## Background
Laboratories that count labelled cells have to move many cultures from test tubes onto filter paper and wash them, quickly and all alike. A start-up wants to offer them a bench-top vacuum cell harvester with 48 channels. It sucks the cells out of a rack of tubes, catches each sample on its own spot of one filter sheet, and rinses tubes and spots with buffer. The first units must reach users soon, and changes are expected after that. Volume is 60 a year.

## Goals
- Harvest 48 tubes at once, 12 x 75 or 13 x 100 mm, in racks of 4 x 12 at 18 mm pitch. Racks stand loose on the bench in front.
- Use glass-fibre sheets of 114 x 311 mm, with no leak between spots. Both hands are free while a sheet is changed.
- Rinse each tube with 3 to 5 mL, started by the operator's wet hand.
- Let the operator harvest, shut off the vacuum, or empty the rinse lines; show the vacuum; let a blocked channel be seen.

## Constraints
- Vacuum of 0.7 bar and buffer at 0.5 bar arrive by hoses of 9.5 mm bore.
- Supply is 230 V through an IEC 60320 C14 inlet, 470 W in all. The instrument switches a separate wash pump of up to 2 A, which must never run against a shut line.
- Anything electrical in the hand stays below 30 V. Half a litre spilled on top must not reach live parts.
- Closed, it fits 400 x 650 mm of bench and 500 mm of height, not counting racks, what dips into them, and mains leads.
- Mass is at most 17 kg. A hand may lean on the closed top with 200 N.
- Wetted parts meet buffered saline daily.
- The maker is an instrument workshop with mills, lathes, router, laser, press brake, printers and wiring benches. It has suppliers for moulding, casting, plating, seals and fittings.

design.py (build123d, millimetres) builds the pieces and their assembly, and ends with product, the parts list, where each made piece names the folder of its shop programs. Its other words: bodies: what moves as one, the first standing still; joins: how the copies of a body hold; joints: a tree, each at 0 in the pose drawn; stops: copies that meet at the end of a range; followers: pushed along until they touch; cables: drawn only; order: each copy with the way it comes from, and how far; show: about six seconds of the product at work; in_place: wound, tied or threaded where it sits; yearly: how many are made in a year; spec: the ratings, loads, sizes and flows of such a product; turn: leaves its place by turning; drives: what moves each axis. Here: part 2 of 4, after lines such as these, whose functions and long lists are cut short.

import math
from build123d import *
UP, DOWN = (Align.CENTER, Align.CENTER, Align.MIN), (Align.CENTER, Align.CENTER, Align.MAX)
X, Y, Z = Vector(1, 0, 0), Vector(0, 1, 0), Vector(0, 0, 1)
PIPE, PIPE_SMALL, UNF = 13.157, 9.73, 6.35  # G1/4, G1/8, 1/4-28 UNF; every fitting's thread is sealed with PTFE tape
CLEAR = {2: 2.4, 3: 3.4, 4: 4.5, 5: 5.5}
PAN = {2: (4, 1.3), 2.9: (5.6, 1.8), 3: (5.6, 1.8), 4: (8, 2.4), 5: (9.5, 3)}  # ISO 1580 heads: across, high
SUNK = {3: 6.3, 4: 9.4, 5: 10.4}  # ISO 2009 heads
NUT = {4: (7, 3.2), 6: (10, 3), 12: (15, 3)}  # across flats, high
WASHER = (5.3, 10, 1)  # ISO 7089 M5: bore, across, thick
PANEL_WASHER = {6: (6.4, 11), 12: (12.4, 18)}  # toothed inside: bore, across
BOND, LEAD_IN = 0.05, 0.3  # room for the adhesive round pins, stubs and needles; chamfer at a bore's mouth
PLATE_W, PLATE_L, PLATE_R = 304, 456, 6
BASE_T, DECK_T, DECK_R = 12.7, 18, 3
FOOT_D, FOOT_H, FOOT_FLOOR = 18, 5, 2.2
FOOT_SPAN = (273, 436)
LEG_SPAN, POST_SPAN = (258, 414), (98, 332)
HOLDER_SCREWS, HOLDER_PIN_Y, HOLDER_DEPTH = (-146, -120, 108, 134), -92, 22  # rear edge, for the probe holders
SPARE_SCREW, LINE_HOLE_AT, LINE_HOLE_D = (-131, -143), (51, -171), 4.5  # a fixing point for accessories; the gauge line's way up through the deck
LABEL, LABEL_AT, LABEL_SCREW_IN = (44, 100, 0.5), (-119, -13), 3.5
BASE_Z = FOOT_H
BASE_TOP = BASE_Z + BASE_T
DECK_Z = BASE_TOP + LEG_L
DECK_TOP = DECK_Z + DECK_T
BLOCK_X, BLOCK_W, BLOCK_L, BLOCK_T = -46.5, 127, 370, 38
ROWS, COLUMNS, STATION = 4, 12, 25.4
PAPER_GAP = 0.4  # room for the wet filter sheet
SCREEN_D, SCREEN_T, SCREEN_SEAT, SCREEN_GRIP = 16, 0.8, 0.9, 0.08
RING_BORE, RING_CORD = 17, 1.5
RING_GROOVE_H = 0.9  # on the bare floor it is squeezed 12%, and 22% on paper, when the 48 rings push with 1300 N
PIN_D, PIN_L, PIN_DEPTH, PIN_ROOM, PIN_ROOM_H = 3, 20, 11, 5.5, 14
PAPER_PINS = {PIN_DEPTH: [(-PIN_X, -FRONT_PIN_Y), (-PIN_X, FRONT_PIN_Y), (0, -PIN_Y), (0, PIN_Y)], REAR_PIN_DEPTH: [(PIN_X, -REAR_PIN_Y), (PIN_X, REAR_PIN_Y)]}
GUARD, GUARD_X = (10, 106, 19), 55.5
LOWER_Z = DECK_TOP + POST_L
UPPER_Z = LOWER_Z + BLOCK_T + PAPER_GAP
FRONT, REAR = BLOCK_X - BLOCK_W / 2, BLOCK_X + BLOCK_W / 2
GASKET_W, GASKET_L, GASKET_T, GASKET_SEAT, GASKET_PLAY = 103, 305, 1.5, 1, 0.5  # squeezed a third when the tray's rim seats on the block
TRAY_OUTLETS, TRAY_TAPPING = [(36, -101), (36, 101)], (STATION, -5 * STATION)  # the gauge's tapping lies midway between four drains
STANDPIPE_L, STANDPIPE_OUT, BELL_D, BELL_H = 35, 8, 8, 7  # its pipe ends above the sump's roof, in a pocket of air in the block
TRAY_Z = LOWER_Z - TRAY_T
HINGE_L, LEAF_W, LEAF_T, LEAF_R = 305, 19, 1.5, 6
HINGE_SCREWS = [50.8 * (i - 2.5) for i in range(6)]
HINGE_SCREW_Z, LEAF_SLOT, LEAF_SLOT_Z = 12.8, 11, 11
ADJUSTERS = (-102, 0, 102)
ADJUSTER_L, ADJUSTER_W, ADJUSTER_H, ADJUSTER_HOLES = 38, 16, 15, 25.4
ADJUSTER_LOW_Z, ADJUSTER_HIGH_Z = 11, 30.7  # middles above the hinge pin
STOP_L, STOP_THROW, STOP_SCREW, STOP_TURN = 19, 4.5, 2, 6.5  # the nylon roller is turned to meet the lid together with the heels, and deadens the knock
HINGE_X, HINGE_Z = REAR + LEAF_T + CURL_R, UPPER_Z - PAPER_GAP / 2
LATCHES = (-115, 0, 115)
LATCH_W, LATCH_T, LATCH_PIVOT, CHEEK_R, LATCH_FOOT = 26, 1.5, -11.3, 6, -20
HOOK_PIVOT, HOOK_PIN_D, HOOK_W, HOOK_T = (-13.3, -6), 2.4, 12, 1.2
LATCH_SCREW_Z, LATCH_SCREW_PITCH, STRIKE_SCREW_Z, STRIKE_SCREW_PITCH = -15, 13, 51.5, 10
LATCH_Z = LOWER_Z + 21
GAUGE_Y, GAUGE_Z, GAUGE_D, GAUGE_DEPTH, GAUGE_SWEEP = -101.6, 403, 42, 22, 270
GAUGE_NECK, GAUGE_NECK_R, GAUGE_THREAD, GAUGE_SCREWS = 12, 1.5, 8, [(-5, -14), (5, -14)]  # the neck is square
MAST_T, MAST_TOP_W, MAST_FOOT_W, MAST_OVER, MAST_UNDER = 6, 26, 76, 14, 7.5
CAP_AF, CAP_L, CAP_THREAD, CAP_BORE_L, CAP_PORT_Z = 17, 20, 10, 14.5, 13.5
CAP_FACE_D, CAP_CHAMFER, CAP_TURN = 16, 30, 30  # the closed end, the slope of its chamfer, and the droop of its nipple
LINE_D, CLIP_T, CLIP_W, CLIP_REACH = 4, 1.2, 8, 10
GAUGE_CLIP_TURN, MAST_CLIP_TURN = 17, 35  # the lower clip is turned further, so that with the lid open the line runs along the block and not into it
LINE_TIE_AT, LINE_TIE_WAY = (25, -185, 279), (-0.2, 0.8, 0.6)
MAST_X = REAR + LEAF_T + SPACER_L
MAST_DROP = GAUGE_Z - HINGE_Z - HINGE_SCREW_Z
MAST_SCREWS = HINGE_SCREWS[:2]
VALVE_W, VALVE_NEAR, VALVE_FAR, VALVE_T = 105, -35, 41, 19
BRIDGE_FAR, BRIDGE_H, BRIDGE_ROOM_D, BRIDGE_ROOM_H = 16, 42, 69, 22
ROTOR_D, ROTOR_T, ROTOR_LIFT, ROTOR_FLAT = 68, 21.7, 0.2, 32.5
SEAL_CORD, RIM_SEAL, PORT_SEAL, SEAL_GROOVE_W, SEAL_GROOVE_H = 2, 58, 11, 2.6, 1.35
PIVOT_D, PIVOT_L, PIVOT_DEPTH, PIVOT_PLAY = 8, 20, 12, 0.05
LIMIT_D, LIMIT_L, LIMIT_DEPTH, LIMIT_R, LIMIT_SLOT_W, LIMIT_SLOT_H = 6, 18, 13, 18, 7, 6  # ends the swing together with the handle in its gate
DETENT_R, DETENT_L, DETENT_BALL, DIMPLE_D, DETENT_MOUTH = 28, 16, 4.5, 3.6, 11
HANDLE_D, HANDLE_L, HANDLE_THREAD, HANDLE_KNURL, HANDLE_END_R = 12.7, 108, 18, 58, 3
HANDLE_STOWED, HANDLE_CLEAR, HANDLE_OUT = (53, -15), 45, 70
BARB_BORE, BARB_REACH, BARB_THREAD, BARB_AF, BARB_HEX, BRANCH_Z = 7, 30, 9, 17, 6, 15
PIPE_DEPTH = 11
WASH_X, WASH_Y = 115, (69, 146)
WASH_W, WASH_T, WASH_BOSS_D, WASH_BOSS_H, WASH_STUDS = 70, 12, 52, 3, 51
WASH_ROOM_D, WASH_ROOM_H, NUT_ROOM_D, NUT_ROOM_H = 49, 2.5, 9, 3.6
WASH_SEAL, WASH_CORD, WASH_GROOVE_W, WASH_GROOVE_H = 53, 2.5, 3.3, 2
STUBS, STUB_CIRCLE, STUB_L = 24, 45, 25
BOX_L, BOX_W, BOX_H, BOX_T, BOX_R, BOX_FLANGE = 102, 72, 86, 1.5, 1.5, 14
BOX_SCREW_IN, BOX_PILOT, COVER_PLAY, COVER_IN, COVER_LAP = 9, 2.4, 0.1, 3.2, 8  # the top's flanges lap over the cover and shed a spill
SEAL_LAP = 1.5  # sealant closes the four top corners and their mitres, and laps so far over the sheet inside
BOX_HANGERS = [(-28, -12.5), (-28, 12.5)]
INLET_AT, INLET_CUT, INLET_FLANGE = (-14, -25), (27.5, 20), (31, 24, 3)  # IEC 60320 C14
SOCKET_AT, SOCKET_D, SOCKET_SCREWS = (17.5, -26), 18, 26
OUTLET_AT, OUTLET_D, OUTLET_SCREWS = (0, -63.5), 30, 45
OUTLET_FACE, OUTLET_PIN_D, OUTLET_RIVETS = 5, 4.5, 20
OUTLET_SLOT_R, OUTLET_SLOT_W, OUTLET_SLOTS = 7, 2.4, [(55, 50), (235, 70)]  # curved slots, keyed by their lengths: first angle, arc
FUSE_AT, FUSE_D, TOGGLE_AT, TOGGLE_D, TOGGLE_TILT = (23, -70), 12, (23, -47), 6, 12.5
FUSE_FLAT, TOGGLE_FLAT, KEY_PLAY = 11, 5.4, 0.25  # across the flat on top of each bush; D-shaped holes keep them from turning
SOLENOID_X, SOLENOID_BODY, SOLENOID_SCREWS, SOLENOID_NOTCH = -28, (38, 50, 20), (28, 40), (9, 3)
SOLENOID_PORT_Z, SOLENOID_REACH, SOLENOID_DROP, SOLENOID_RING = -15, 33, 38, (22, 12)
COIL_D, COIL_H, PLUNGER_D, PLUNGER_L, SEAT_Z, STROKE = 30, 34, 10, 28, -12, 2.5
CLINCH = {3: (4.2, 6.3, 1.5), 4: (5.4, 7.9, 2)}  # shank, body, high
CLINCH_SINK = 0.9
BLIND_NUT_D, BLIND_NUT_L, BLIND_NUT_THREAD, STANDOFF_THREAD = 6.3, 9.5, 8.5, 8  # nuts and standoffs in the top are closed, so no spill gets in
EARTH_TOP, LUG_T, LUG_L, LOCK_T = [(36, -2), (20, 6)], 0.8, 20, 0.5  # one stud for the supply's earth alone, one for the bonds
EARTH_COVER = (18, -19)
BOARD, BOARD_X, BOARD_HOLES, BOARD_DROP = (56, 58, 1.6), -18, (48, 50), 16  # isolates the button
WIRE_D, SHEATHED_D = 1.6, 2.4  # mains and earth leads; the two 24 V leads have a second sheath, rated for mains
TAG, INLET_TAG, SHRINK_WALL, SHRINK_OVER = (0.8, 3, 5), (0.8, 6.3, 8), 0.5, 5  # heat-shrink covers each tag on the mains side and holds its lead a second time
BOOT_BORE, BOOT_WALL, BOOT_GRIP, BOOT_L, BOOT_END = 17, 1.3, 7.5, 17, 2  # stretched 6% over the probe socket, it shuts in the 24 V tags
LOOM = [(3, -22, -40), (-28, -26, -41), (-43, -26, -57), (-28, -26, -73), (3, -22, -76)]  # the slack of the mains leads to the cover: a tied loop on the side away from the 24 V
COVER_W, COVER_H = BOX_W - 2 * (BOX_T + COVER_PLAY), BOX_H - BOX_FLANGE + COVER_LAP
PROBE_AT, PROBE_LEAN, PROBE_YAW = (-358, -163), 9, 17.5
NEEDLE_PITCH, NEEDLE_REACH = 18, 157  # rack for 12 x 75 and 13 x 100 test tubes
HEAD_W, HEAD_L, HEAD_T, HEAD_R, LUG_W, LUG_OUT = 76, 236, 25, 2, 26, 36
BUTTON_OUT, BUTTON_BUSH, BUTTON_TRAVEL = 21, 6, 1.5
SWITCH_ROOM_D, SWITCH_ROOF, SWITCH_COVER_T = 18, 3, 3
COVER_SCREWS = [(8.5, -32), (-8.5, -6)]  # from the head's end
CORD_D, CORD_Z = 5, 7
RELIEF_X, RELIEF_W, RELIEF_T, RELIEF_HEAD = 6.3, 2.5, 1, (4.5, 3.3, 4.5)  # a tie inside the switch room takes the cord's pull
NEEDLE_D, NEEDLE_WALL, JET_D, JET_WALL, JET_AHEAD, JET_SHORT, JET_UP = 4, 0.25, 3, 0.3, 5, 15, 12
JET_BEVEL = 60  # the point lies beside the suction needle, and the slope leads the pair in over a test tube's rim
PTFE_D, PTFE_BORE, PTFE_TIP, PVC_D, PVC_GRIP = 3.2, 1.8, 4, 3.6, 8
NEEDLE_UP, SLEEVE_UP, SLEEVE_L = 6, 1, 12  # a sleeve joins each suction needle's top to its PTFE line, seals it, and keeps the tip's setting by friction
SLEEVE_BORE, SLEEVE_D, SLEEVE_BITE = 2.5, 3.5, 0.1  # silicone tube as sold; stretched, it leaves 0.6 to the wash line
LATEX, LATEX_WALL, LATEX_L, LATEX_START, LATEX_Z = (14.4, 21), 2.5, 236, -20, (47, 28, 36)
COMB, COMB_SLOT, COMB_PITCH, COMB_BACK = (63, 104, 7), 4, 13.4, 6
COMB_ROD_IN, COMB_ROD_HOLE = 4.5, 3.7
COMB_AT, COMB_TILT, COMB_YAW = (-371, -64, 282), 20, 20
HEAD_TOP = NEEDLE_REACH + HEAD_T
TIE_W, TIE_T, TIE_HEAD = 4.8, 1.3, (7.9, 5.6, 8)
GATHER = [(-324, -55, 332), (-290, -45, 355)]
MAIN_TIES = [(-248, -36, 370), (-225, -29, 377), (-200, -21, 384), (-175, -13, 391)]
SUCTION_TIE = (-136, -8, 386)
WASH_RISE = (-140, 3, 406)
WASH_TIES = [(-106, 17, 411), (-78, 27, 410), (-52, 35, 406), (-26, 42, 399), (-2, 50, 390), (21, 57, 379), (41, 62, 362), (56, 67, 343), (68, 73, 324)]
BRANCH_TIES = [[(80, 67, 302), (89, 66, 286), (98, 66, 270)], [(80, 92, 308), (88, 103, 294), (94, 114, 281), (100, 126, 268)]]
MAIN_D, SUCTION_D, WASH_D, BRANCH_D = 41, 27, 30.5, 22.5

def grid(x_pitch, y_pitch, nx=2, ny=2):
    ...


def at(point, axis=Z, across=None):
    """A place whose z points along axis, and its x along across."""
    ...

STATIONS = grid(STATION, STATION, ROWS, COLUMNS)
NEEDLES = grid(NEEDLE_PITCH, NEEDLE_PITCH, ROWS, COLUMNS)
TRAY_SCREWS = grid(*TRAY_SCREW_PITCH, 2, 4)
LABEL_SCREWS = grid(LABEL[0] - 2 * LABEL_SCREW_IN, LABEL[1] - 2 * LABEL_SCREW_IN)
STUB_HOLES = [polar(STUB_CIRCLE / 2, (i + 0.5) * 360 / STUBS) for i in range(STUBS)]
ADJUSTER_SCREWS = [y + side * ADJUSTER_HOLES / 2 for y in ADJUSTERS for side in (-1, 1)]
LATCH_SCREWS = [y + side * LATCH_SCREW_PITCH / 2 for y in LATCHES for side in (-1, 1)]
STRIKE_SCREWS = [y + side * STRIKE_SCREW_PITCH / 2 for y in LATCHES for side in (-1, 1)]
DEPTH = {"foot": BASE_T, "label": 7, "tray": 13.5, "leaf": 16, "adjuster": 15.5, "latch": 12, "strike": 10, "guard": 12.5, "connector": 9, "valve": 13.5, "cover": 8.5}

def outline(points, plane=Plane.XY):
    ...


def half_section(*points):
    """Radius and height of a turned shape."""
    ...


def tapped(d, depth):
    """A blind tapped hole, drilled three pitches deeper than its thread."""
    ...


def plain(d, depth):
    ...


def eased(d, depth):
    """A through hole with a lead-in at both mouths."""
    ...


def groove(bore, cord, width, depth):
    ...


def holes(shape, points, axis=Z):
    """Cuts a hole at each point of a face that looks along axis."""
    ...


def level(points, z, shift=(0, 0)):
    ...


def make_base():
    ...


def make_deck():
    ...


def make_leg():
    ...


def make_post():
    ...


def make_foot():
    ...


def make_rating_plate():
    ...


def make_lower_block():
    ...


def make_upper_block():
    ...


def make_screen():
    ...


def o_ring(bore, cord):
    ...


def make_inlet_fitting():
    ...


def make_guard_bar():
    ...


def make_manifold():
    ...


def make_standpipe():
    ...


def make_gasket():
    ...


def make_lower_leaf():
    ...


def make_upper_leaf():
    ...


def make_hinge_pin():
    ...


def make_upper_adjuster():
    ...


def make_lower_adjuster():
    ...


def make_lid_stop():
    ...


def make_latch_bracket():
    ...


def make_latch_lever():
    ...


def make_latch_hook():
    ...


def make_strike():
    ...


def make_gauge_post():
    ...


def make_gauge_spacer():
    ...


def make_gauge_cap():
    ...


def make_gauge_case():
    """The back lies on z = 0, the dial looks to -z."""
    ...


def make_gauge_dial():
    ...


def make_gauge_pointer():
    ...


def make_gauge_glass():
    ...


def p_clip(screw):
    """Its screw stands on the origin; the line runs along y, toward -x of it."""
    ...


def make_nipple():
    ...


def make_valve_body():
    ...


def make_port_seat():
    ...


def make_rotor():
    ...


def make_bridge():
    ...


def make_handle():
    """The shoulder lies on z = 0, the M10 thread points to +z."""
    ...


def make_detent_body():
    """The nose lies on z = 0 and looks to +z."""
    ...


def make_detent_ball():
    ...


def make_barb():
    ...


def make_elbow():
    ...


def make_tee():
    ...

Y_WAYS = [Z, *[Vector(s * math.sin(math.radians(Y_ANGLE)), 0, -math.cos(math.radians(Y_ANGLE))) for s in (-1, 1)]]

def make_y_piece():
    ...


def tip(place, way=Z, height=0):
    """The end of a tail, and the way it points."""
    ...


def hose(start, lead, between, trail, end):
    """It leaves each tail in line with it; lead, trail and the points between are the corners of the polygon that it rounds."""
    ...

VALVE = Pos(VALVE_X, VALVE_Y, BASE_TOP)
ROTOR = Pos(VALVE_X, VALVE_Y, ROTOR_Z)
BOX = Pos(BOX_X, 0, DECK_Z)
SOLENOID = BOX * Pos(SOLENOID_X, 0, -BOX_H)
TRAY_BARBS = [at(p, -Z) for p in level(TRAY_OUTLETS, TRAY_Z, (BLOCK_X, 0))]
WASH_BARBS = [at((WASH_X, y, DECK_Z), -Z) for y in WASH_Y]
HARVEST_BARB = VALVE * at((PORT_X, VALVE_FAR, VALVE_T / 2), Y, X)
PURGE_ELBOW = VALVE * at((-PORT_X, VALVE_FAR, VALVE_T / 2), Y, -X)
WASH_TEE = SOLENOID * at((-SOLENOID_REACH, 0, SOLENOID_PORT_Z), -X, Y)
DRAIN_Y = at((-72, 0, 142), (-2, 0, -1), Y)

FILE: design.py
WASH_Y_PIECE = at((96, 119, 72), (-0.56, 0.25, -1), (0.15, 1, 0))
HOSES = {  # no bend is tighter than R50 under the harvest or purge vacuum, or R42 on the wash side; the hose kinks at R29
    "Near drain hose": (tip(TRAY_BARBS[0]), 37, [(-25, -70, 154)], 40, tip(DRAIN_Y, Y_WAYS[1])),
    "Far drain hose": (tip(TRAY_BARBS[1]), 37, [(-25, 70, 154)], 40, tip(DRAIN_Y, Y_WAYS[2])),
    "Harvest hose": (tip(DRAIN_Y), 100, [(-100, -60, -36), (-69, -5, 59), (-34, -68, 14)], 46, tip(HARVEST_BARB)),
    "Purge hose": (tip(PURGE_ELBOW, X, BRANCH_Z), 60, [(-185, -113, 92), (-111, -145, 208), (-27, -122, 134)], 54, tip(WASH_TEE, -X, BRANCH_Z)),
    "Wash hose": (tip(WASH_TEE, X, BRANCH_Z), 45, [(-34, 117, 106), (-20, 163, 16)], 52, tip(WASH_Y_PIECE)),
    "Near wash head hose": (tip(WASH_BARBS[0]), 33, [(95, 76, 147)], 40, tip(WASH_Y_PIECE, Y_WAYS[1])),  # it sweeps forward, out of the fuse's way
    "Far wash head hose": (tip(WASH_BARBS[1]), 21, [], 35, tip(WASH_Y_PIECE, Y_WAYS[2])),
}


# ---------------------------------------------------------------- wash heads
def tube(d, wall, length):
    with BuildPart() as piece:
        with BuildSketch():
            Circle(d / 2)
            Circle(d / 2 - wall, mode=Mode.SUBTRACT)
        extrude(amount=length)
    return piece.part


def make_wash_head():
    top = WASH_T + WASH_BOSS_H
    with BuildPart() as head:
        Box(WASH_W, WASH_W, WASH_T, align=UP)
        Cylinder(WASH_BOSS_D / 2, top, align=UP)
        holes(plain(WASH_ROOM_D, WASH_ROOM_H), [(0, 0, 0)], -Z)
        holes(groove(WASH_SEAL, WASH_CORD, WASH_GROOVE_W, WASH_GROOVE_H), [(0, 0, 0)], -Z)
        holes(plain(JET_D + BOND, top), level(STUB_HOLES, top))
        holes(plain(CLEAR[4], WASH_T), level(grid(WASH_STUDS, WASH_STUDS), WASH_T))
        holes(plain(NUT_ROOM_D, NUT_ROOM_H), level(grid(WASH_STUDS, WASH_STUDS), 0), -Z)
    return head.part


def make_wash_stub():
    return tube(JET_D, JET_WALL, STUB_L)


def make_wing_nut():
    with BuildPart() as nut:
        Cone(4, 3.2, 5.2, align=UP)
        with BuildSketch(Plane.XZ) as wings:
            add(outline([(-3.6, 1.9), (3.6, 1.9), (10.6, 8), (8, 11), (3, 4.6), (-3, 4.6), (-8, 11), (-10.6, 8)]))
            fillet(wings.vertices().filter_by(lambda v: v.Y > 7), 1.6)
        extrude(amount=0.8, both=True)
        Hole(2)
    return nut.part


# ---------------------------------------------------------------- solenoid box
def channel(width, depth):
    """A U of sheet, open toward -y, with the outside of its web on y = 0."""
    with BuildSketch() as u:
        with Locations((0, -depth)):
            RectangleRounded(width, 2 * depth, BOX_R + BOX_T)
            RectangleRounded(width - 2 * BOX_T, 2 * (depth - BOX_T), BOX_R, mode=Mode.SUBTRACT)
            Rectangle(2 * width, 2 * depth, align=(Align.CENTER, Align.MAX), mode=Mode.SUBTRACT)
    return u.sketch


BEND = BOX_R + BOX_T
MITRE_GAP = 0.6
RELIEF = BEND + MITRE_GAP
MITRE = [(RELIEF, BEND), (MITRE_GAP + BOX_FLANGE, BOX_FLANGE), (BOX_FLANGE, MITRE_GAP + BOX_FLANGE), (BEND, RELIEF)]  # the slit, in and down from the top's corner
PANEL_HOLES = [(*SOCKET_AT, SOCKET_D + 0.4), (*OUTLET_AT, OUTLET_D + 0.4),
               *[(SOCKET_AT[0], SOCKET_AT[1] + s * SOCKET_SCREWS / 2, CLEAR[3]) for s in (-1, 1)],
               *[(OUTLET_AT[0] + s * OUTLET_SCREWS / 2, OUTLET_AT[1], CLINCH[3][0]) for s in (-1, 1)]]
BOARD_POSTS = [(x + BOARD_X, y) for x, y in grid(*BOARD_HOLES)]
TOP_HOLES = [*[(x, y, CLINCH[4][0]) for x, y in BOX_HANGERS], *[(x, y, CLINCH[3][0]) for x, y in BOARD_POSTS], *[(x, y, 4) for x, y in EARTH_TOP]]
BOX_SCREWS = [(s * (BOX_L / 2 - BOX_SCREW_IN), -BOX_H / 2) for s in (-1, 1)]


def make_chassis():
    """Top and both end walls, with mitred flanges that lap over the cover. The top lies on z = 0."""
    half, cut = BOX_L / 2, RELIEF
    with BuildPart() as chassis:
        extrude(Plane.XZ * channel(BOX_L, BOX_H), BOX_W / 2 - BEND, both=True)
        extrude(Plane.YZ * channel(BOX_W, BOX_FLANGE), half - cut, both=True)
        for s in (-1, 1):
            extrude(Plane(origin=(s * half, 0, -cut), x_dir=(0, -s, 0), z_dir=(0, 0, 1)) * channel(BOX_W, BOX_FLANGE), cut - BOX_H)
        for s in (-1, 1):
            extrude(outline([(s * (half - x), -z) for x, z in MITRE], Plane.XZ), BOX_W, both=True, mode=Mode.SUBTRACT)
        for x, y, d in TOP_HOLES:
            holes(plain(d, BOX_T), [(x, y, 0)])
        for y, z, d in PANEL_HOLES:
            holes(plain(d, BOX_T), [(half, y, z)], X)
        with BuildSketch(Plane.YZ.offset(half)):
            with Locations(INLET_AT):
                RectangleRounded(*INLET_CUT, 1)
        extrude(amount=-BOX_T, mode=Mode.SUBTRACT)
        holes(plain(CLEAR[3], BOX_W), [(x, BOX_W / 2, z) for x, z in BOX_SCREWS], Y)
    return chassis.part


def make_corner_seal():
    """Sealant in a top corner's fold relief and mitre, struck off flush outside. The box's corner lies on the origin, the box toward -x, -y and -z."""
    with BuildPart() as seal:
        for inset, lap in ((0, 0), (BOX_T, SEAL_LAP)):
            with BuildPart():
                with Locations((-inset, -inset, -inset)):
                    Box(BOX_FLANGE, BOX_FLANGE, BOX_FLANGE, align=Align.MAX)
                fillet(edges(), BEND - inset)
                Box(RELIEF + lap, BEND + lap, RELIEF + lap, align=Align.MAX, mode=Mode.INTERSECT)
        extrude(outline([(-x, -z) for x, z in MITRE], Plane.XZ), BOX_T, dir=-Y)
    return seal.part


COVER_HOLES = [(SOLENOID_X, 0, COIL_D + 1), *[(SOLENOID_X + x, y, CLINCH[3][0]) for x, y in grid(*SOLENOID_SCREWS)]]
KEYED_HOLES = [(*FUSE_AT, FUSE_D + KEY_PLAY, FUSE_FLAT + KEY_PLAY), (*TOGGLE_AT, TOGGLE_D + KEY_PLAY, TOGGLE_FLAT + KEY_PLAY)]


def flatted(d, across, length):
    """A round bush, or its hole, down from z = 0, with a flat toward +x."""
    with BuildPart(mode=Mode.PRIVATE) as bush:
        Cylinder(d / 2, length, align=DOWN)
        split(bisect_by=Plane.YZ.offset(across - d / 2), keep=Keep.BOTTOM)
    return bush.part


def make_box_cover():
    """Bottom and both sides; the bottom lies on z = 0."""
    with BuildPart() as cover:
        extrude(Plane(origin=(0, 0, 0), x_dir=(0, -1, 0), z_dir=(1, 0, 0)) * channel(COVER_W, COVER_H), BOX_L / 2 - COVER_IN, both=True)
        for x, y, d in COVER_HOLES:
            holes(plain(d, BOX_T), [(x, y, BOX_T)])
        for x, z, d, across in KEYED_HOLES:
            add(at((x, COVER_W / 2, BOX_H + z), Y, Z) * flatted(d, across, BOX_T), mode=Mode.SUBTRACT)
        holes(plain(CLEAR[4], BOX_T), [(EARTH_COVER[0], COVER_W / 2, BOX_H + EARTH_COVER[1])], Y)
        holes(plain(BOX_PILOT, COVER_W), [(x, COVER_W / 2, BOX_H + z) for x, z in BOX_SCREWS], Y)
    return cover.part


def make_relay_board():
    with BuildPart() as board:
        with BuildSketch():
            Rectangle(*BOARD[:2])
            with Locations(*grid(*BOARD_HOLES)):
                Circle(1.6, mode=Mode.SUBTRACT)
        extrude(amount=BOARD[2])
    return board.part


def make_solenoid_body():
    """The face that seats on the box lies on z = 0. Inlet below, outlet toward -x."""
    barrel = SOLENOID_RING[0] / 2 - 1
    with BuildPart() as body:
        with BuildSketch():
            RectangleRounded(*SOLENOID_BODY[:2], 4)
        extrude(amount=-SOLENOID_BODY[2])
        with Locations(*level(grid(*SOLENOID_BODY[:2]), -SOLENOID_BODY[2])):
            Box(2 * SOLENOID_NOTCH[0], 2 * SOLENOID_NOTCH[0], SOLENOID_NOTCH[1], align=UP, mode=Mode.SUBTRACT)  # the screws' heads lie in the corners
        Cylinder(barrel + 3, SOLENOID_DROP - SOLENOID_RING[1], align=DOWN)
        Cylinder(barrel, SOLENOID_DROP, align=DOWN)
        with Locations(at((0, 0, SOLENOID_PORT_Z), -X)):
            Cylinder(barrel, SOLENOID_REACH, align=UP)
        Cylinder(PLUNGER_D / 2 + 1.5, COIL_H, align=UP)  # the plunger's tube
        holes(plain(PLUNGER_D + 0.2, PLUNGER_L + STROKE), [(0, 0, SEAT_Z + PLUNGER_L + STROKE)])
        revolve(half_section((4.5, SEAT_Z - 7), (8.5, SEAT_Z - 7), (8.5, SEAT_Z + 6), (0, SEAT_Z + 6), (0, SEAT_Z), (4.5, SEAT_Z)), Axis.Z, mode=Mode.SUBTRACT)
        holes(plain(BARB_BORE - 1, SOLENOID_DROP + SEAT_Z), [(0, 0, -SOLENOID_DROP)], -Z)
        holes(plain(PIPE, PIPE_DEPTH), [(0, 0, -SOLENOID_DROP)], -Z)
        holes(plain(BARB_BORE, SOLENOID_REACH - 6), [(-SOLENOID_REACH, 0, SOLENOID_PORT_Z)], -X)
        holes(plain(PIPE, PIPE_DEPTH), [(-SOLENOID_REACH, 0, SOLENOID_PORT_Z)], -X)
        holes(plain(CLEAR[3], SOLENOID_BODY[2]), level(grid(*SOLENOID_SCREWS), 0))
    return body.part


def make_port_ring():
    return tube(SOLENOID_RING[0], 1, SOLENOID_RING[1])


COIL_TAGS = {"L": (11, 4), "N": (11, -4), "E": (4, 11)}  # the third earths the yoke and the plunger's tube


def tags(points, length=TAG[2]):
    """Solder tags that stand out toward -z."""
    with Locations(*points):
        Box(*TAG[:2], length, align=DOWN)


def heat_shrink(thick, wide, long):
    """As shrunk: the tag's tip lies on z = 0, and one lead or two leave toward +z."""
    with BuildPart() as sleeve:
        with BuildSketch(Plane.XY.offset(-long)):
            RectangleRounded(WIRE_D + 2 * SHRINK_WALL, max(wide, 2 * WIRE_D) + 2 * SHRINK_WALL, WIRE_D / 2)
        extrude(amount=long + SHRINK_OVER)
        Box(thick, wide, long, align=DOWN, mode=Mode.SUBTRACT)
        with BuildSketch():
            SlotOverall(2 * WIRE_D, WIRE_D, rotation=90)
        extrude(amount=SHRINK_OVER, mode=Mode.SUBTRACT)
    return sleeve.part


def make_solenoid_coil():
    with BuildPart() as coil:
        Cylinder(COIL_D / 2, COIL_H, align=UP)
        Hole(PLUNGER_D / 2 + 1.5)
        tags(level(COIL_TAGS.values(), COIL_H + TAG[2]))
    return coil.part


def make_solenoid_plunger():
    with BuildPart() as plunger:
        with Locations((0, 0, SEAT_Z)):
            Cylinder(PLUNGER_D / 2, PLUNGER_L, align=UP)
    return plunger.part


INLET_PINS, INLET_DEPTH = {"L": (-7, -2), "N": (7, -2), "E": (0, 2)}, 24  # IEC 60320 C14: seen from outside with the earth up, line is on the left


def make_mains_inlet():
    with BuildPart() as inlet:
        with BuildSketch():
            RectangleRounded(*INLET_FLANGE[:2], 2)
        extrude(amount=INLET_FLANGE[2])
        with BuildSketch():
            RectangleRounded(INLET_CUT[0] - 0.4, INLET_CUT[1] - 0.4, 2.3)
        extrude(amount=INLET_TAG[2] - INLET_DEPTH)
        extrude(outline([(-12.3, -8.3), (12.3, -8.3), (12.3, 3.3), (7.3, 8.3), (-7.3, 8.3), (-12.3, 3.3)], Plane.XY.offset(INLET_FLANGE[2])), -16.5, mode=Mode.SUBTRACT)
        with Locations(*level(INLET_PINS.values(), -14)):
            Box(2, 4, 15.5, align=UP)
        with Locations(*level(INLET_PINS.values(), -INLET_DEPTH)):
            Box(*INLET_TAG, align=UP)
        for s in (-1, 1):  # snaps behind the panel
            extrude(outline([(s * (INLET_CUT[0] / 2 - 0.5), -BOX_T - 0.1), (s * (INLET_CUT[0] / 2 + 0.7), -BOX_T - 0.1), (s * (INLET_CUT[0] / 2 - 0.5), -BOX_T - 7)], Plane.XZ), 4, both=True)
    return inlet.part


OUTLET_TAGS, OUTLET_DEPTH = {"L": (-9, -4), "N": (-9, 5), "E": (0, 10)}, 13


def make_pump_outlet():
    with BuildPart() as outlet:
        Cylinder(OUTLET_D / 2, OUTLET_DEPTH, align=DOWN)
        Cylinder(OUTLET_D / 2, OUTLET_FACE, align=UP)
        fillet(outlet.edges().group_by(Axis.Z)[-1], 1)
        with BuildSketch(Plane.XY.offset(OUTLET_FACE)):
            Circle(OUTLET_PIN_D / 2)
            for first, angle in OUTLET_SLOTS:
                with BuildLine(mode=Mode.PRIVATE) as arc:
                    CenterArc((0, 0), OUTLET_SLOT_R, first, angle)
                SlotArc(arc.wire(), OUTLET_SLOT_W)
        extrude(amount=-12, dir=Z, mode=Mode.SUBTRACT)
        holes(plain(OUTLET_PIN_D, 3), level(grid(OUTLET_RIVETS, 0, 2, 1), OUTLET_FACE))  # wells of the rivets
        tags(level(OUTLET_TAGS.values(), -OUTLET_DEPTH))
    return outlet.part


def make_outlet_flange():
    with BuildPart() as flange:
        with BuildSketch():
            Circle(OUTLET_D / 2 + 5)
            with Locations(*grid(OUTLET_SCREWS, 0, 2, 1)):
                Circle(5)
            make_hull()
            Circle(OUTLET_D / 2, mode=Mode.SUBTRACT)
            with Locations(*grid(OUTLET_SCREWS, 0, 2, 1)):
                Circle(CLEAR[3] / 2, mode=Mode.SUBTRACT)
        extrude(amount=1)
    return flange.part


BLADES, SOCKET_DEPTH = [(-3.3, 5), (3.3, 4)], 13  # two flat blades, keyed by their widths


def make_probe_socket():
    """Its ears lie behind the panel, on z = 0."""
    with BuildPart() as socket:
        with BuildSketch():
            SlotOverall(SOCKET_SCREWS + 7, 8, rotation=90)
            with Locations(*grid(0, SOCKET_SCREWS, 1, 2)):
                Circle(1.5, mode=Mode.SUBTRACT)
        extrude(amount=-3)
        with Locations((0, 0, BOX_T)):
            Cylinder(SOCKET_D / 2, SOCKET_DEPTH, align=DOWN)
        for x, width in BLADES:
            with Locations((x, 0, BOX_T)):
                Box(1.2, width, 10, align=DOWN, mode=Mode.SUBTRACT)
        tags([(x, 0, BOX_T - SOCKET_DEPTH) for x, width in BLADES])
    return socket.part


def make_socket_boot():
    """Its mouth lies on z = 0; the two leads leave through its end, toward -z."""
    with BuildPart() as boot:
        Cylinder(BOOT_BORE / 2 + BOOT_WALL, BOOT_L, align=DOWN)
        fillet(boot.edges().group_by(Axis.Z)[0], BOOT_END)
        holes(plain(BOOT_BORE, BOOT_L - BOOT_END), [(0, 0, 0)])
        holes(plain(SHEATHED_D, BOOT_L), [(x, 0, 0) for x, width in BLADES])
    return boot.part


PLUG_D, PLUG_BODY, PLUG_L = 17, 21, 28
CLAMP_W, CLAMP_T, CLAMP_SCREWS, CLAMP_SCREW_L = 5, 1, 11.5, 10


def make_probe_plug():
    r = PLUG_D / 2
    with BuildPart() as plug:
        revolve(half_section((0, 0), (r, 0), (r, PLUG_BODY), (CORD_D / 2, PLUG_BODY), (CORD_D / 2, 8), (0, 8)), Axis.Z)
        fillet(plug.edges().group_by(Axis.Z)[-1].sort_by(SortBy.RADIUS)[-1], 3)
        for x, width in BLADES:
            with Locations((x, 0, 0)):
                Box(1.24, width - 0.2, 9, align=DOWN)
    return plug.part


def make_plug_clamp():
    """The plug's cord clamp: a saddle with two screws, on a leg that lies along the body."""
    r, eye, foot = PLUG_D / 2, CORD_D / 2, PLUG_L - CLAMP_W
    leg = [(-r, PLUG_BODY - 8), (-r, PLUG_BODY), (-eye, foot), (-eye, foot + CLAMP_T)]
    with BuildPart() as clamp:
        with BuildSketch(Plane.XY.offset(foot)):
            Circle(eye + CLAMP_T)
            Rectangle(PLUG_D, 2 * CLAMP_T)
        extrude(amount=CLAMP_W)
        extrude(outline([*leg, (-r - CLAMP_T, PLUG_BODY + CLAMP_T), (-r - CLAMP_T, PLUG_BODY - 8)], Plane.YZ), CLAMP_W / 2, both=True)
        holes(plain(CORD_D, CLAMP_W), [(0, 0, PLUG_L)])
        add([at((x, CLAMP_T, PLUG_L - CLAMP_W / 2), Y) * pan_screw(2, CLAMP_SCREW_L) for x, y in grid(CLAMP_SCREWS, 0, 2, 1)])
    return clamp.part


FUSE_DEPTH, FUSE_BUSH, FUSE_TAGS = 30, 10, [(0, -3), (0, 3)]


def make_fuse_holder():
    with BuildPart() as holder:
        revolve(half_section((0, -FUSE_DEPTH), (4.8, -FUSE_DEPTH), (4.8, 0), (9, 0), (9, 3), (8.5, 3), (8.5, 5), (9, 5), (8, 18), (0, 18)), Axis.Z)
        add(flatted(FUSE_D, FUSE_FLAT, FUSE_BUSH))
        with Locations((0, 0, 18)), PolarLocations(9.6, 8):
            Cylinder(1.8, 11, align=DOWN, mode=Mode.SUBTRACT)  # flutes of the cap
        tags(level(FUSE_TAGS, -FUSE_DEPTH))
    return holder.part


TOGGLE_PIVOT, TOGGLE_DEPTH, TOGGLE_BUSH, TOGGLE_TAGS = 6.9, 9.7, 9, [(-4.7, 0), (4.7, 0)]


def make_toggle_body():
    """The case's top seats behind the panel, on z = 0."""
    with BuildPart() as body:
        Box(13.2, 7.9, TOGGLE_DEPTH, align=DOWN)
        add(at((0, 0, TOGGLE_BUSH), Z, -X) * flatted(TOGGLE_D, TOGGLE_FLAT, TOGGLE_BUSH))
        holes(plain(4.4, 4.5), [(0, 0, TOGGLE_BUSH)])
        tags(level(TOGGLE_TAGS, -TOGGLE_DEPTH))
    return body.part


def make_toggle_lever():
    with BuildPart() as lever:
        with Locations(Location((0, 0, TOGGLE_PIVOT), (0, -TOGGLE_TILT, 0))):
            Sphere(2.15)
            Cone(1, 1.5, 11, align=UP)
            with Locations((0, 0, 11)):
                Sphere(1.55)
    return lever.part


def make_earth_lug():
    with BuildPart() as lug:
        with BuildSketch():
            Circle(4)
            Rectangle(10, 3, align=(Align.MIN, Align.CENTER))
            Circle(2.15, mode=Mode.SUBTRACT)
        extrude(amount=LUG_T)
        with BuildSketch(Plane.YZ.offset(8)):
            with Locations((0, 2.2)):
                Circle(2.1)
                Circle(1, mode=Mode.SUBTRACT)
        extrude(amount=LUG_L - 12)
    return lug.part


# ---------------------------------------------------------------- probe
BUTTON_Y = -HEAD_L / 2 - BUTTON_OUT
SWITCH_COVER_SCREWS = [(x, y - HEAD_L / 2) for x, y in COVER_SCREWS]


LUG_ROOT_R = 3.5  # the cutter's corner


def head_outline():
    """Corners and their radii."""
    w, l, lug = HEAD_W / 2, HEAD_L / 2, LUG_W / 2
    side = [(lug, -l - LUG_OUT, HEAD_R), (lug, -l, LUG_ROOT_R), (w, -l, HEAD_R), (w, l, HEAD_R)]
    return side + [(-x, y, radius) for x, y, radius in side[::-1]]


def make_probe_head():
    with BuildPart() as head:
        with BuildSketch() as sketch:
            add(outline([corner[:2] for corner in head_outline()]))
            for x, y, radius in head_outline():
                fillet(sketch.vertices().sort_by_distance((x, y))[0], radius)
        extrude(amount=HEAD_T)
        holes(eased(NEEDLE_D + BOND, HEAD_T), level(NEEDLES, HEAD_T))
        holes(eased(JET_D + BOND, HEAD_T), level(NEEDLES, HEAD_T, (0, -JET_AHEAD)))
        holes(plain(SWITCH_ROOM_D, HEAD_T - SWITCH_ROOF), [(0, BUTTON_Y, 0)], -Z)
        holes(plain(BUTTON_BUSH + 0.2, HEAD_T), [(0, BUTTON_Y, HEAD_T)])
        holes(tapped(3, DEPTH["cover"]), level(SWITCH_COVER_SCREWS, 0), -Z)
        holes(plain(CORD_D, LUG_W / 2), [(LUG_W / 2, BUTTON_Y, CORD_Z)], X)
    return head.part


def make_switch_cover():
    with BuildPart() as cover:
        with BuildSketch():
            with Locations((0, -LUG_OUT / 2)):
                RectangleRounded(LUG_W, LUG_OUT, HEAD_R)
            with Locations(*COVER_SCREWS):
                Circle(CLEAR[3] / 2, mode=Mode.SUBTRACT)
        extrude(amount=SWITCH_COVER_T)
    return cover.part


def make_suction_needle():
    return tube(NEEDLE_D, NEEDLE_WALL, HEAD_TOP + NEEDLE_UP - PTFE_TIP)


JET_POINT = JET_D / 2 * math.tan(math.radians(JET_BEVEL))


def make_wash_needle():
    with BuildPart() as needle:
        add(tube(JET_D, JET_WALL, HEAD_TOP + JET_UP - JET_SHORT))
        extrude(outline([(JET_D, -JET_POINT), (-JET_D, 3 * JET_POINT), (-JET_D, -JET_POINT)], Plane.YZ), JET_D, both=True, mode=Mode.SUBTRACT)
    return needle.part


def make_suction_tip():
    """The straight end of a suction line, which runs right through its needle."""
    return tube(PTFE_D, (PTFE_D - PTFE_BORE) / 2, HEAD_TOP + SLEEVE_UP + SLEEVE_L)


def stretched(over):
    """The outside radius of a sleeve on that diameter; its wall keeps its section."""
    return round(math.sqrt(SLEEVE_D ** 2 - SLEEVE_BORE ** 2 + over ** 2) / 2, 2)


def make_tube_sleeve():
    """As it sits: the needle's top lies on z = 0."""
    foot, top, needle, line = SLEEVE_UP - NEEDLE_UP, SLEEVE_UP - NEEDLE_UP + SLEEVE_L, (NEEDLE_D - SLEEVE_BITE) / 2, (PTFE_D - SLEEVE_BITE) / 2
    with BuildPart() as sleeve:
        revolve(half_section((needle, foot), (stretched(NEEDLE_D), foot), (stretched(NEEDLE_D), 0), (stretched(PTFE_D), 1), (stretched(PTFE_D), top), (line, top), (line, 1), (needle, 0)), Axis.Z)
    return sleeve.part


BUTTON_DEPTH, BUTTON_RISE, BUTTON_TAG_X, BUTTON_TAG_L = 8, 10, 2.5, 4


def make_button_body():
    """The case seats under the roof, on z = 0."""
    with BuildPart() as body:
        Cylinder(5.5, BUTTON_DEPTH, align=DOWN)
        Cylinder(BUTTON_BUSH / 2, BUTTON_RISE, align=UP)
        holes(plain(3.1, 6 + BUTTON_TRAVEL), [(0, 0, BUTTON_RISE)])
        tags([(side * BUTTON_TAG_X, 0, -BUTTON_DEPTH) for side in (-1, 1)], BUTTON_TAG_L)
    return body.part


def make_button_stem():
    with BuildPart() as stem:
        with Locations((0, 0, 1)):
            Cylinder(1.5, 14)
    return stem.part


def make_button_cap():
    with BuildPart() as cap:
        revolve(half_section((0, 8), (1.48, 8), (1.48, 2.5), (4.5, 2.5), (4.5, 9), (3.8, 9.7), (0, 9.7)), Axis.Z)
    return cap.part

def make_latex_spacer():
    """Latex tube, squeezed oval between two rows of needles."""
    with BuildPart() as spacer:
        with BuildSketch():
            Ellipse(LATEX[0] / 2, LATEX[1] / 2)
            Ellipse(LATEX[0] / 2 - LATEX_WALL, LATEX[1] / 2 - LATEX_WALL, mode=Mode.SUBTRACT)
        extrude(amount=LATEX_L)
    return spacer.part


COMB_SLOTS = [x for x, y in grid(COMB_PITCH, 0, ROWS, 1)]
COMB_ROD_Y, COMB_FINGER = COMB_ROD_IN - COMB[1] / 2, (COMB[0] - COMB_SLOT) / 2 - COMB_SLOTS[-1]


def make_comb():
    with BuildPart() as comb:
        with BuildSketch():
            Rectangle(*COMB[:2])
            with Locations(*[(x, -COMB_BACK - COMB_SLOT / 2) for x in COMB_SLOTS]):
                SlotOverall(COMB[1] + COMB_SLOT, COMB_SLOT, rotation=90, mode=Mode.SUBTRACT)
        extrude(amount=COMB[2] / 2, both=True)
        holes(plain(COMB_ROD_HOLE, COMB[0] - COMB_FINGER - COMB_SLOT / 2), [(COMB[0] / 2, COMB_ROD_Y, 0)], X)
        holes(plain(3, COMB_FINGER + COMB_SLOT / 2), [(-COMB[0] / 2, COMB_ROD_Y, 0)], -X)  # the last finger is tapped
    return comb.part


def make_comb_rod():
    with BuildPart() as rod:
        add(dowel(3, COMB[0], DOWN))
        Box(4, 0.5, 2, mode=Mode.SUBTRACT)
    return rod.part


def cable_tie(bundle, width=TIE_W, thickness=TIE_T, head=TIE_HEAD):
    with BuildPart() as tie:
        Cylinder(bundle / 2 + thickness, width)
        with Locations((bundle / 2 + head[1] / 2, 0, 0)):
            Box(head[1], head[2], head[0])
        Hole(bundle / 2)
    return tie.part


# ---------------------------------------------------------------- standard parts
def pan_screw(d, length):
    across, high = PAN[d]
    with BuildPart() as screw:
        Cylinder(across / 2, high, align=UP)
        fillet(screw.edges().group_by(Axis.Z)[-1], 0.55 * high)
        revolve(half_section((0, 0), (d / 2, 0), (d / 2, 0.4 - length), (d / 2 - 0.4, -length), (0, -length)), Axis.Z)
        with Locations((0, 0, high)):
            Box(across + 1, d / 4, high, mode=Mode.SUBTRACT)
    return screw.part


def sunk_screw(d, length):
    with BuildPart() as screw:
        revolve(half_section((0, 0), (SUNK[d] / 2, 0), (d / 2, (d - SUNK[d]) / 2), (d / 2, 0.4 - length), (d / 2 - 0.4, -length), (0, -length)), Axis.Z)
        Box(SUNK[d] + 1, d / 4, d / 2, mode=Mode.SUBTRACT)
    return screw.part


def cap_screw(length):
    with BuildPart() as screw:
        revolve(half_section((0, 4), (3.15, 4), (3.5, 3.6), (3.5, 0), (2, 0), (2, 0.45 - length), (1.55, -length), (0, -length)), Axis.Z)
        with BuildSketch(Plane.XY.offset(4)):
            RegularPolygon(1.5, 6, major_radius=False)
        extrude(amount=-2.2, mode=Mode.SUBTRACT)
    return screw.part


def hex_nut(d):
    with BuildPart() as nut:
        with BuildSketch():
            RegularPolygon(NUT[d][0] / 2, 6, major_radius=False)
            Circle(d / 2, mode=Mode.SUBTRACT)
        extrude(amount=NUT[d][1])
    return nut.part


def dowel(d, length, align=UP):
    with BuildPart() as pin:
        Cylinder(d / 2, length, align=align)
        chamfer(pin.edges().filter_by(GeomType.CIRCLE), d / 10)
    return pin.part


def clinch_nut(d):
    shank, body, high = CLINCH[d]
    with BuildPart() as nut:
        revolve(half_section((d / 2, -CLINCH_SINK), (shank / 2, -CLINCH_SINK), (shank / 2, 0), (body / 2, 0), (body / 2, high), (d / 2, high)), Axis.Z)
    return nut.part


def make_hanger_nut():
    with BuildPart() as nut:
        add(clinch_nut(4))
        Cylinder(BLIND_NUT_D / 2, BLIND_NUT_L, align=UP)
        holes(plain(4, BLIND_NUT_THREAD), [(0, 0, 0)], -Z)
    return nut.part


def make_standoff():
    with BuildPart() as standoff:
        Cylinder(CLINCH[3][0] / 2, BOARD_DROP, align=UP)
        holes(plain(3, STANDOFF_THREAD), [(0, 0, BOARD_DROP)])
    return standoff.part


def make_washer():
    return tube(WASHER[1], (WASHER[1] - WASHER[0]) / 2, WASHER[2])


def make_lock_washer():
    with BuildPart() as washer:
        with BuildSketch():
            Circle(4)
            Circle(2.15, mode=Mode.SUBTRACT)
            with PolarLocations(4, 8):
                Rectangle(1.8, 1, mode=Mode.SUBTRACT)
        extrude(amount=LOCK_T)
    return washer.part


def panel_washer(d):
    bore, across = PANEL_WASHER[d]
    with BuildPart() as washer:
        with BuildSketch():
            Circle(across / 2)
            Circle(bore / 2, mode=Mode.SUBTRACT)
            with PolarLocations(bore / 2, 8):
                Rectangle(2, 1, mode=Mode.SUBTRACT)
        extrude(amount=LOCK_T)
    return washer.part


def make_earth_stud():
    with BuildPart() as stud:
        revolve(half_section((0, 0), (2, 0), (2, 9.5), (1.5, 10), (0, 10)), Axis.Z)
    return stud.part


# ---------------------------------------------------------------- places
LOWER, UPPER = Pos(BLOCK_X, 0, LOWER_Z), Pos(BLOCK_X, 0, UPPER_Z)
HINGE = Pos(HINGE_X, 0, HINGE_Z)
LATCH_PLACES = [Pos(FRONT, y, LATCH_Z) for y in LATCHES]
GAUGE = at((MAST_X, GAUGE_Y, GAUGE_Z), X, Y)
GAUGE_CLIP = GAUGE * Pos(*GAUGE_SCREWS[0], MAST_T) * Rot(0, 0, -GAUGE_CLIP_TURN)
MAST_CLIP = GAUGE * Pos(MAST_SCREWS[0] - GAUGE_Y, -MAST_DROP, MAST_T) * Rot(0, 0, -MAST_CLIP_TURN)
CAP = GAUGE * Pos(0, 0, MAST_T) * Rot(0, 0, -90 - CAP_TURN)
CAP_NIPPLE = CAP * at((0, CAP_AF / 2, CAP_PORT_Z), Y)
STOP = at((REAR + LEAF_T, HINGE_SCREWS[STOP_SCREW], HINGE_Z - HINGE_SCREW_Z), X, Y) * Rot(0, 0, STOP_TURN)
LINE_TIE = at(LINE_TIE_AT, LINE_TIE_WAY, X)
STANDPIPE = Pos(BLOCK_X + TRAY_TAPPING[0], TRAY_TAPPING[1], TRAY_Z - STANDPIPE_OUT)
DETENTS = [VALVE * at((x, 0, VALVE_T + BRIDGE_ROOM_H), -Z) for x in (-DETENT_R, DETENT_R)]
HANDLE_SOCKET = ROTOR * at((0, -ROTOR_FLAT, ROTOR_T / 2), Y)
HANDLE = VALVE * at((*HANDLE_STOWED, VALVE_T + BRIDGE_H + HANDLE_D / 2), X)
WASH_HEADS = [Pos(WASH_X, y, DECK_TOP) for y in WASH_Y]
INLET = BOX * at((BOX_L / 2, *INLET_AT), X, -Y)
OUTLET = BOX * at((BOX_L / 2, *OUTLET_AT), X, Y)
SOCKET = BOX * at((BOX_L / 2 - BOX_T, *SOCKET_AT), X, Y)
PLUG = SOCKET * Pos(0, 0, BOX_T)
FUSE = BOX * at((FUSE_AT[0], COVER_W / 2, FUSE_AT[1]), Y, Z)
TOGGLE = BOX * at((TOGGLE_AT[0], COVER_W / 2 - BOX_T, TOGGLE_AT[1]), Y, -Z)
RELAY_BOARD = BOX * at((BOARD_X, 0, -BOARD_DROP), -Z, X)
# The box's corners are alike about their mitres, so one shape of seal serves all four
CORNERS = [BOX * Rot(0, 0, turn) * place for turn in (0, 180) for place in (Pos(BOX_L / 2, BOX_W / 2, 0), at((BOX_L / 2, -BOX_W / 2, 0), X, Z))]
# The tips of the tags on the mains side; z points away from the part
INLET_TIPS = {name: INLET * at((*p, -INLET_DEPTH), -Z) for name, p in INLET_PINS.items()}
OUTLET_TIPS = {name: OUTLET * at((*p, -OUTLET_DEPTH - TAG[2]), -Z) for name, p in OUTLET_TAGS.items()}
FUSE_TIPS = [FUSE * at((*p, -FUSE_DEPTH - TAG[2]), -Z) for p in FUSE_TAGS]
TOGGLE_TIPS = [TOGGLE * at((*p, -TOGGLE_DEPTH - TAG[2]), -Z) for p in TOGGLE_TAGS]
COIL_TIPS = {name: SOLENOID * Pos(*p, COIL_H + TAG[2]) for name, p in COIL_TAGS.items()}
# Earth points: supply, bonds, cover. The paint is masked there; a toothed washer bites the bare sheet, then come the lugs, a second washer and the nut
EARTH_POINTS = [*[BOX * at((x, y, 0), -Z, -Y) for x, y in EARTH_TOP], BOX * at((EARTH_COVER[0], COVER_W / 2, EARTH_COVER[1]), -Y, X)]
LUG_TURNS = [(0,), (0, 180), (0, 225)]
EARTH_LUGS = [place * Pos(0, 0, BOX_T + LOCK_T + i * LUG_T) * Rot(0, 0, turn) for place, turns in zip(EARTH_POINTS, LUG_TURNS) for i, turn in enumerate(turns)]
EARTH_TOPS = [place * Pos(0, 0, BOX_T + LOCK_T + len(turns) * LUG_T) for place, turns in zip(EARTH_POINTS, LUG_TURNS)]
TIPS = Pos(*PROBE_AT, PTFE_D / 2 * math.sin(math.radians(PROBE_LEAN))) * Rot(0, 0, PROBE_YAW) * Rot(0, -PROBE_LEAN, 0)
PROBE = TIPS * Pos(-NEEDLES[0][0], -NEEDLES[0][1], 0)  # the middle of the field of tips
BUTTON = PROBE * Pos(0, BUTTON_Y, HEAD_TOP - SWITCH_ROOF)
SWITCH_FACES = [TOGGLE * Pos(0, 0, BOX_T), BUTTON * Pos(0, 0, SWITCH_ROOF)]
LATEX_PLACES = [TIPS * at(((i + 0.5) * NEEDLE_PITCH, LATEX_START, z), Y, X) for i, z in enumerate(LATEX_Z)]
COMB_PLACE = Pos(COMB_AT) * Rot(0, 0, COMB_YAW) * Rot(0, COMB_TILT, 0)


def spot(place, x=0, y=0, z=0):
    return (place * Pos(x, y, z)).position


def way(place, direction=Z):
    return spot(place, *direction) - place.position


def sections(before, points, after):
    """Places along a bundle: z along it, x toward the far end of the machine."""
    line = [Vector(p) for p in (before, *points, after)]
    return [at(p, (b - p).normalized() + (p - a).normalized(), Y) for a, p, b in zip(line, line[1:], line[2:])]


MAIN = sections(COMB_AT, GATHER + MAIN_TIES, (Vector(SUCTION_TIE) + Vector(WASH_RISE)) / 2)
SUCTION = at(SUCTION_TIE, (1, 0.1, 0.15), Y)
WASH = sections(MAIN_TIES[-1], [WASH_RISE] + WASH_TIES, (Vector(BRANCH_TIES[0][0]) + Vector(BRANCH_TIES[1][0])) / 2)
BRANCHES = [sections(Vector(WASH_TIES[-1]) + Y * side * 6, ties, (WASH_X, y, DECK_TOP + 20)) for ties, y, side in zip(BRANCH_TIES, WASH_Y, (-1, 1))]
LOOM_TIES = [BOX * place for place in sections(Vector(LOOM[0]) + (10, 3, 2), LOOM, Vector(LOOM[-1]) + (10, 3, 0))]

if __name__ == "__main__":
    pan = {size: pan_screw(*size) for size in [(2, 6), (2.9, 6.5), (3, 5), (3, 6), (3, 10), (3, 12), (3, 20), (4, 10), (4, 12), (4, 20), (4, 30), (5, 16), (5, 20), (5, 30), (5, 35), (5, 50)]}
    countersunk = {size: sunk_screw(*size) for size in [(4, 16), (4, 25), (4, 30), (4, 40), (5, 25), (5, 30), (5, 35)]}
    base, deck, leg, post, foot, rating_plate = make_base(), make_deck(), make_leg(), make_post(), make_foot(), make_rating_plate()
    lower_block, upper_block, manifold, gasket, guard_bar = make_lower_block(), make_upper_block(), make_manifold(), make_gasket(), make_guard_bar()
    screen, station_ring, inlet_fitting, paper_pin, post_stud = make_screen(), o_ring(RING_BORE, RING_CORD), make_inlet_fitting(), dowel(PIN_D, PIN_L), dowel(5, 35, DOWN)
    lower_leaf, upper_leaf, hinge_pin, lid_stop = make_lower_leaf(), make_upper_leaf(), make_hinge_pin(), make_lid_stop()
    upper_adjuster, lower_adjuster = make_upper_adjuster(), make_lower_adjuster()
    bracket, lever, hook, strike = make_latch_bracket(), make_latch_lever(), make_latch_hook(), make_strike()
    gauge_post, gauge_spacer, gauge_cap = make_gauge_post(), make_gauge_spacer(), make_gauge_cap()
    gauge_nipple, standpipe, line_tie = make_nipple(), make_standpipe(), cable_tie(LINE_D, RELIEF_W, RELIEF_T, RELIEF_HEAD)
    gauge_case, gauge_dial, gauge_pointer, gauge_glass, small_clip, large_clip = make_gauge_case(), make_gauge_dial(), make_gauge_pointer(), make_gauge_glass(), p_clip(3), p_clip(5)
    valve_body, rotor, bridge, handle, detent_body, detent_ball = make_valve_body(), make_rotor(), make_bridge(), make_handle(), make_detent_body(), make_detent_ball()
    rim_seal, port_seal, port_seat, pivot, limit_pin = o_ring(RIM_SEAL, SEAL_CORD), o_ring(PORT_SEAL, SEAL_CORD), make_port_seat(), dowel(PIVOT_D, PIVOT_L), dowel(LIMIT_D, LIMIT_L)
    bridge_screw, tray_screw, washer, nut, panel_nut, fuse_nut = cap_screw(50), cap_screw(35), make_washer(), hex_nut(4), hex_nut(6), hex_nut(12)
    barb, elbow, tee, y_piece = make_barb(), make_elbow(), make_tee(), make_y_piece()
    hoses = {name: hose(*route) for name, route in HOSES.items()}
    wash_head, wash_stub, wash_seal, wing_nut = make_wash_head(), make_wash_stub(), o_ring(WASH_SEAL, WASH_CORD), make_wing_nut()
    chassis, box_cover, relay_board, standoff = make_chassis(), make_box_cover(), make_relay_board(), make_standoff()
    hanger_nut, small_clinch_nut, earth_stud, earth_lug, lock_washer = make_hanger_nut(), clinch_nut(3), make_earth_stud(), make_earth_lug(), make_lock_washer()
    solenoid_body, solenoid_coil, solenoid_plunger, port_ring = make_solenoid_body(), make_solenoid_coil(), make_solenoid_plunger(), make_port_ring()
    mains_inlet, pump_outlet, outlet_flange, probe_socket, probe_plug = make_mains_inlet(), make_pump_outlet(), make_outlet_flange(), make_probe_socket(), make_probe_plug()
    fuse_holder, toggle_body, toggle_lever, switch_washer, fuse_washer = make_fuse_holder(), make_toggle_body(), make_toggle_lever(), panel_washer(6), panel_washer(12)
    corner_seal, socket_boot, plug_clamp, tag_sleeve, inlet_sleeve = make_corner_seal(), make_socket_boot(), make_plug_clamp(), heat_shrink(*TAG), heat_shrink(*INLET_TAG)
    probe_head, switch_cover, button_body, button_stem, button_cap = make_probe_head(), make_switch_cover(), make_button_body(), make_button_stem(), make_button_cap()
    suction_needle, wash_needle, suction_tip, tube_sleeve = make_suction_needle(), make_wash_needle(), make_suction_tip(), make_tube_sleeve()
    latex_spacer, comb, comb_rod, cord_tie = make_latex_spacer(), make_comb(), make_comb_rod(), cable_tie(CORD_D, RELIEF_W, RELIEF_T, RELIEF_HEAD)
    main_tie, suction_tie, wash_tie, branch_tie = cable_tie(MAIN_D), cable_tie(SUCTION_D), cable_tie(WASH_D), cable_tie(BRANCH_D)
    leaf_face = REAR + LEAF_T
    assembly = Compound(children=[
        Pos(0, 0, BASE_Z) * base,  # Base-1
        Pos(0, 0, DECK_Z) * deck,  # Deck-1
        Pos(*LABEL_AT, BASE_TOP) * rating_plate,  # Rating plate-1
        *[Pos(p) * pan[2, 6] for p in level(LABEL_SCREWS, BASE_TOP + LABEL[2], LABEL_AT)],  # Plate screw
        *[Pos(x, y, BASE_Z) * foot for x, y in grid(*FOOT_SPAN)],  # Foot
        *[at((x, y, BASE_Z - FOOT_FLOOR), -Z) * pan[4, 12] for x, y in grid(*FOOT_SPAN)],  # Foot screw
        *[Pos(x, y, BASE_TOP) * leg for x, y in grid(*LEG_SPAN)],  # Leg
        *[at((x, y, BASE_Z), -Z) * countersunk[5, 30] for x, y in grid(*LEG_SPAN)],  # Base screw
        *[Pos(x, y, DECK_TOP) * countersunk[5, 35] for x, y in grid(*LEG_SPAN)],  # Deck screw
        *[at((PLATE_W / 2, y, DECK_Z + DECK_T / 2), X, (0, 1, -1)) * pan[5, 20] for y in HOLDER_SCREWS],  # Holder screw
        Pos(*SPARE_SCREW, DECK_TOP) * countersunk[4, 16],  # Spare screw-1
        *[Pos(BLOCK_X + x, y, DECK_TOP) * post for x, y in grid(*POST_SPAN)],  # Post
        *[at((BLOCK_X + x, y, DECK_Z), -Z) * washer for x, y in grid(*POST_SPAN)],  # Post washer
        *[at((BLOCK_X + x, y, DECK_Z - WASHER[2]), -Z) * pan[5, 35] for x, y in grid(*POST_SPAN)],  # Post screw
        *[LOWER * Pos(x, y, 17.5) * post_stud for x, y in grid(*POST_SPAN)],  # Post stud
        LOWER * lower_block,  # Lower block-1
        *[LOWER * Pos(x, y, BLOCK_T - SCREEN_SEAT) * screen for x, y in STATIONS],  # Screen
        *[LOWER * Pos(x, y, BLOCK_T - depth) * paper_pin for depth, points in PAPER_PINS.items() for x, y in points],  # Paper pin
        LOWER * Pos(0, 0, -(GASKET_T + GASKET_SEAT) / 2) * gasket,  # Gasket-1
        Pos(BLOCK_X, 0, TRAY_Z) * manifold,  # Collection manifold-1
        *[at((BLOCK_X + x, y, TRAY_Z), -Z) * tray_screw for x, y in TRAY_SCREWS],  # Manifold screw
        UPPER * upper_block,  # Upper block-1
        *[UPPER * Pos(x, y, (RING_GROOVE_H - PAPER_GAP) / 2) * station_ring for x, y in STATIONS],  # Station O-ring
        *[UPPER * Pos(x, y, BLOCK_T) * inlet_fitting for x, y in STATIONS],  # Inlet fitting
        UPPER * Pos(GUARD_X, 0, BLOCK_T) * guard_bar,  # Guard bar-1
        UPPER * Pos(GUARD_X, 0, BLOCK_T + GUARD[2]) * countersunk[4, 30],  # Guard screw-1
        HINGE * lower_leaf,  # Lower hinge leaf-1
        HINGE * Rot(180, 0, 0) * upper_leaf,  # Upper hinge leaf-1
        HINGE * Rot(90, 0, 0) * hinge_pin,  # Hinge pin-1
        *[at((leaf_face, y, HINGE_Z - HINGE_SCREW_Z), X, (0, 1, -1)) * pan[5, 16] for y in HINGE_SCREWS if y != HINGE_SCREWS[STOP_SCREW]],  # Lower leaf screw
        *[at((leaf_face, y, HINGE_Z + HINGE_SCREW_Z), X, Z) * pan[5, 16] for y in HINGE_SCREWS if y not in MAST_SCREWS],  # Upper leaf screw
        STOP * Pos(-STOP_THROW, 0, 0) * lid_stop,  # Lid stop-1
        STOP * Pos(0, 0, STOP_L) * pan[5, 35],  # Stop screw-1
        *[at((REAR + ADJUSTER_W, y, HINGE_Z + ADJUSTER_HIGH_Z), X, Y) * upper_adjuster for y in ADJUSTERS],  # Upper adjuster
        *[at((REAR + ADJUSTER_W, y, HINGE_Z + ADJUSTER_LOW_Z), X, Y) * lower_adjuster for y in ADJUSTERS],  # Lower adjuster
        *[at((REAR + ADJUSTER_W, y, HINGE_Z + ADJUSTER_HIGH_Z), X, (0, 1, -1)) * pan[5, 30] for y in ADJUSTER_SCREWS],  # Upper adjuster screw
        *[at((REAR, y, HINGE_Z + ADJUSTER_LOW_Z), -X) * pan[4, 20] for y in ADJUSTER_SCREWS],  # Lower adjuster screw
        *[at((REAR + ADJUSTER_W, y, HINGE_Z + ADJUSTER_LOW_Z), X) * nut for y in ADJUSTER_SCREWS],  # Adjuster nut
        *[Pos(REAR + ADJUSTER_W / 2, y, HINGE_Z + ADJUSTER_HIGH_Z + ADJUSTER_H / 2) * pan[4, 30] for y in ADJUSTERS],  # Pressure screw
        *[place * bracket for place in LATCH_PLACES],  # Latch bracket
        *[place * lever for place in LATCH_PLACES],  # Latch lever
        *[place * hook for place in LATCH_PLACES],  # Latch hook
        *[place * strike for place in LATCH_PLACES],  # Strike
        *[at((FRONT - LATCH_T, y, LATCH_Z + LATCH_SCREW_Z), -X) * pan[4, 12] for y in LATCH_SCREWS],  # Latch screw
        *[at((FRONT - HOOK_T, y, LATCH_Z + STRIKE_SCREW_Z), -X) * pan[3, 10] for y in STRIKE_SCREWS],  # Strike screw
        *[at((leaf_face, y, HINGE_Z + HINGE_SCREW_Z), X) * gauge_spacer for y in MAST_SCREWS],  # Gauge spacer
        GAUGE * gauge_post,  # Gauge post-1
        MAST_CLIP * large_clip,  # Lower line clip-1
        MAST_CLIP * Pos(0, 0, 2 * CLIP_T) * pan[5, 50],  # Gauge post screw-1
        GAUGE * Pos(MAST_SCREWS[1] - GAUGE_Y, -MAST_DROP, MAST_T) * pan[5, 50],  # Gauge post screw-2
        GAUGE * gauge_case,  # Gauge case-1
        GAUGE * gauge_dial,  # Gauge dial-1
        GAUGE * gauge_pointer,  # Gauge pointer-1
        GAUGE * gauge_glass,  # Gauge glass-1
        GAUGE_CLIP * small_clip,  # Upper line clip-1
        GAUGE_CLIP * Pos(0, 0, 2 * CLIP_T) * pan[3, 12],  # Gauge screw-1
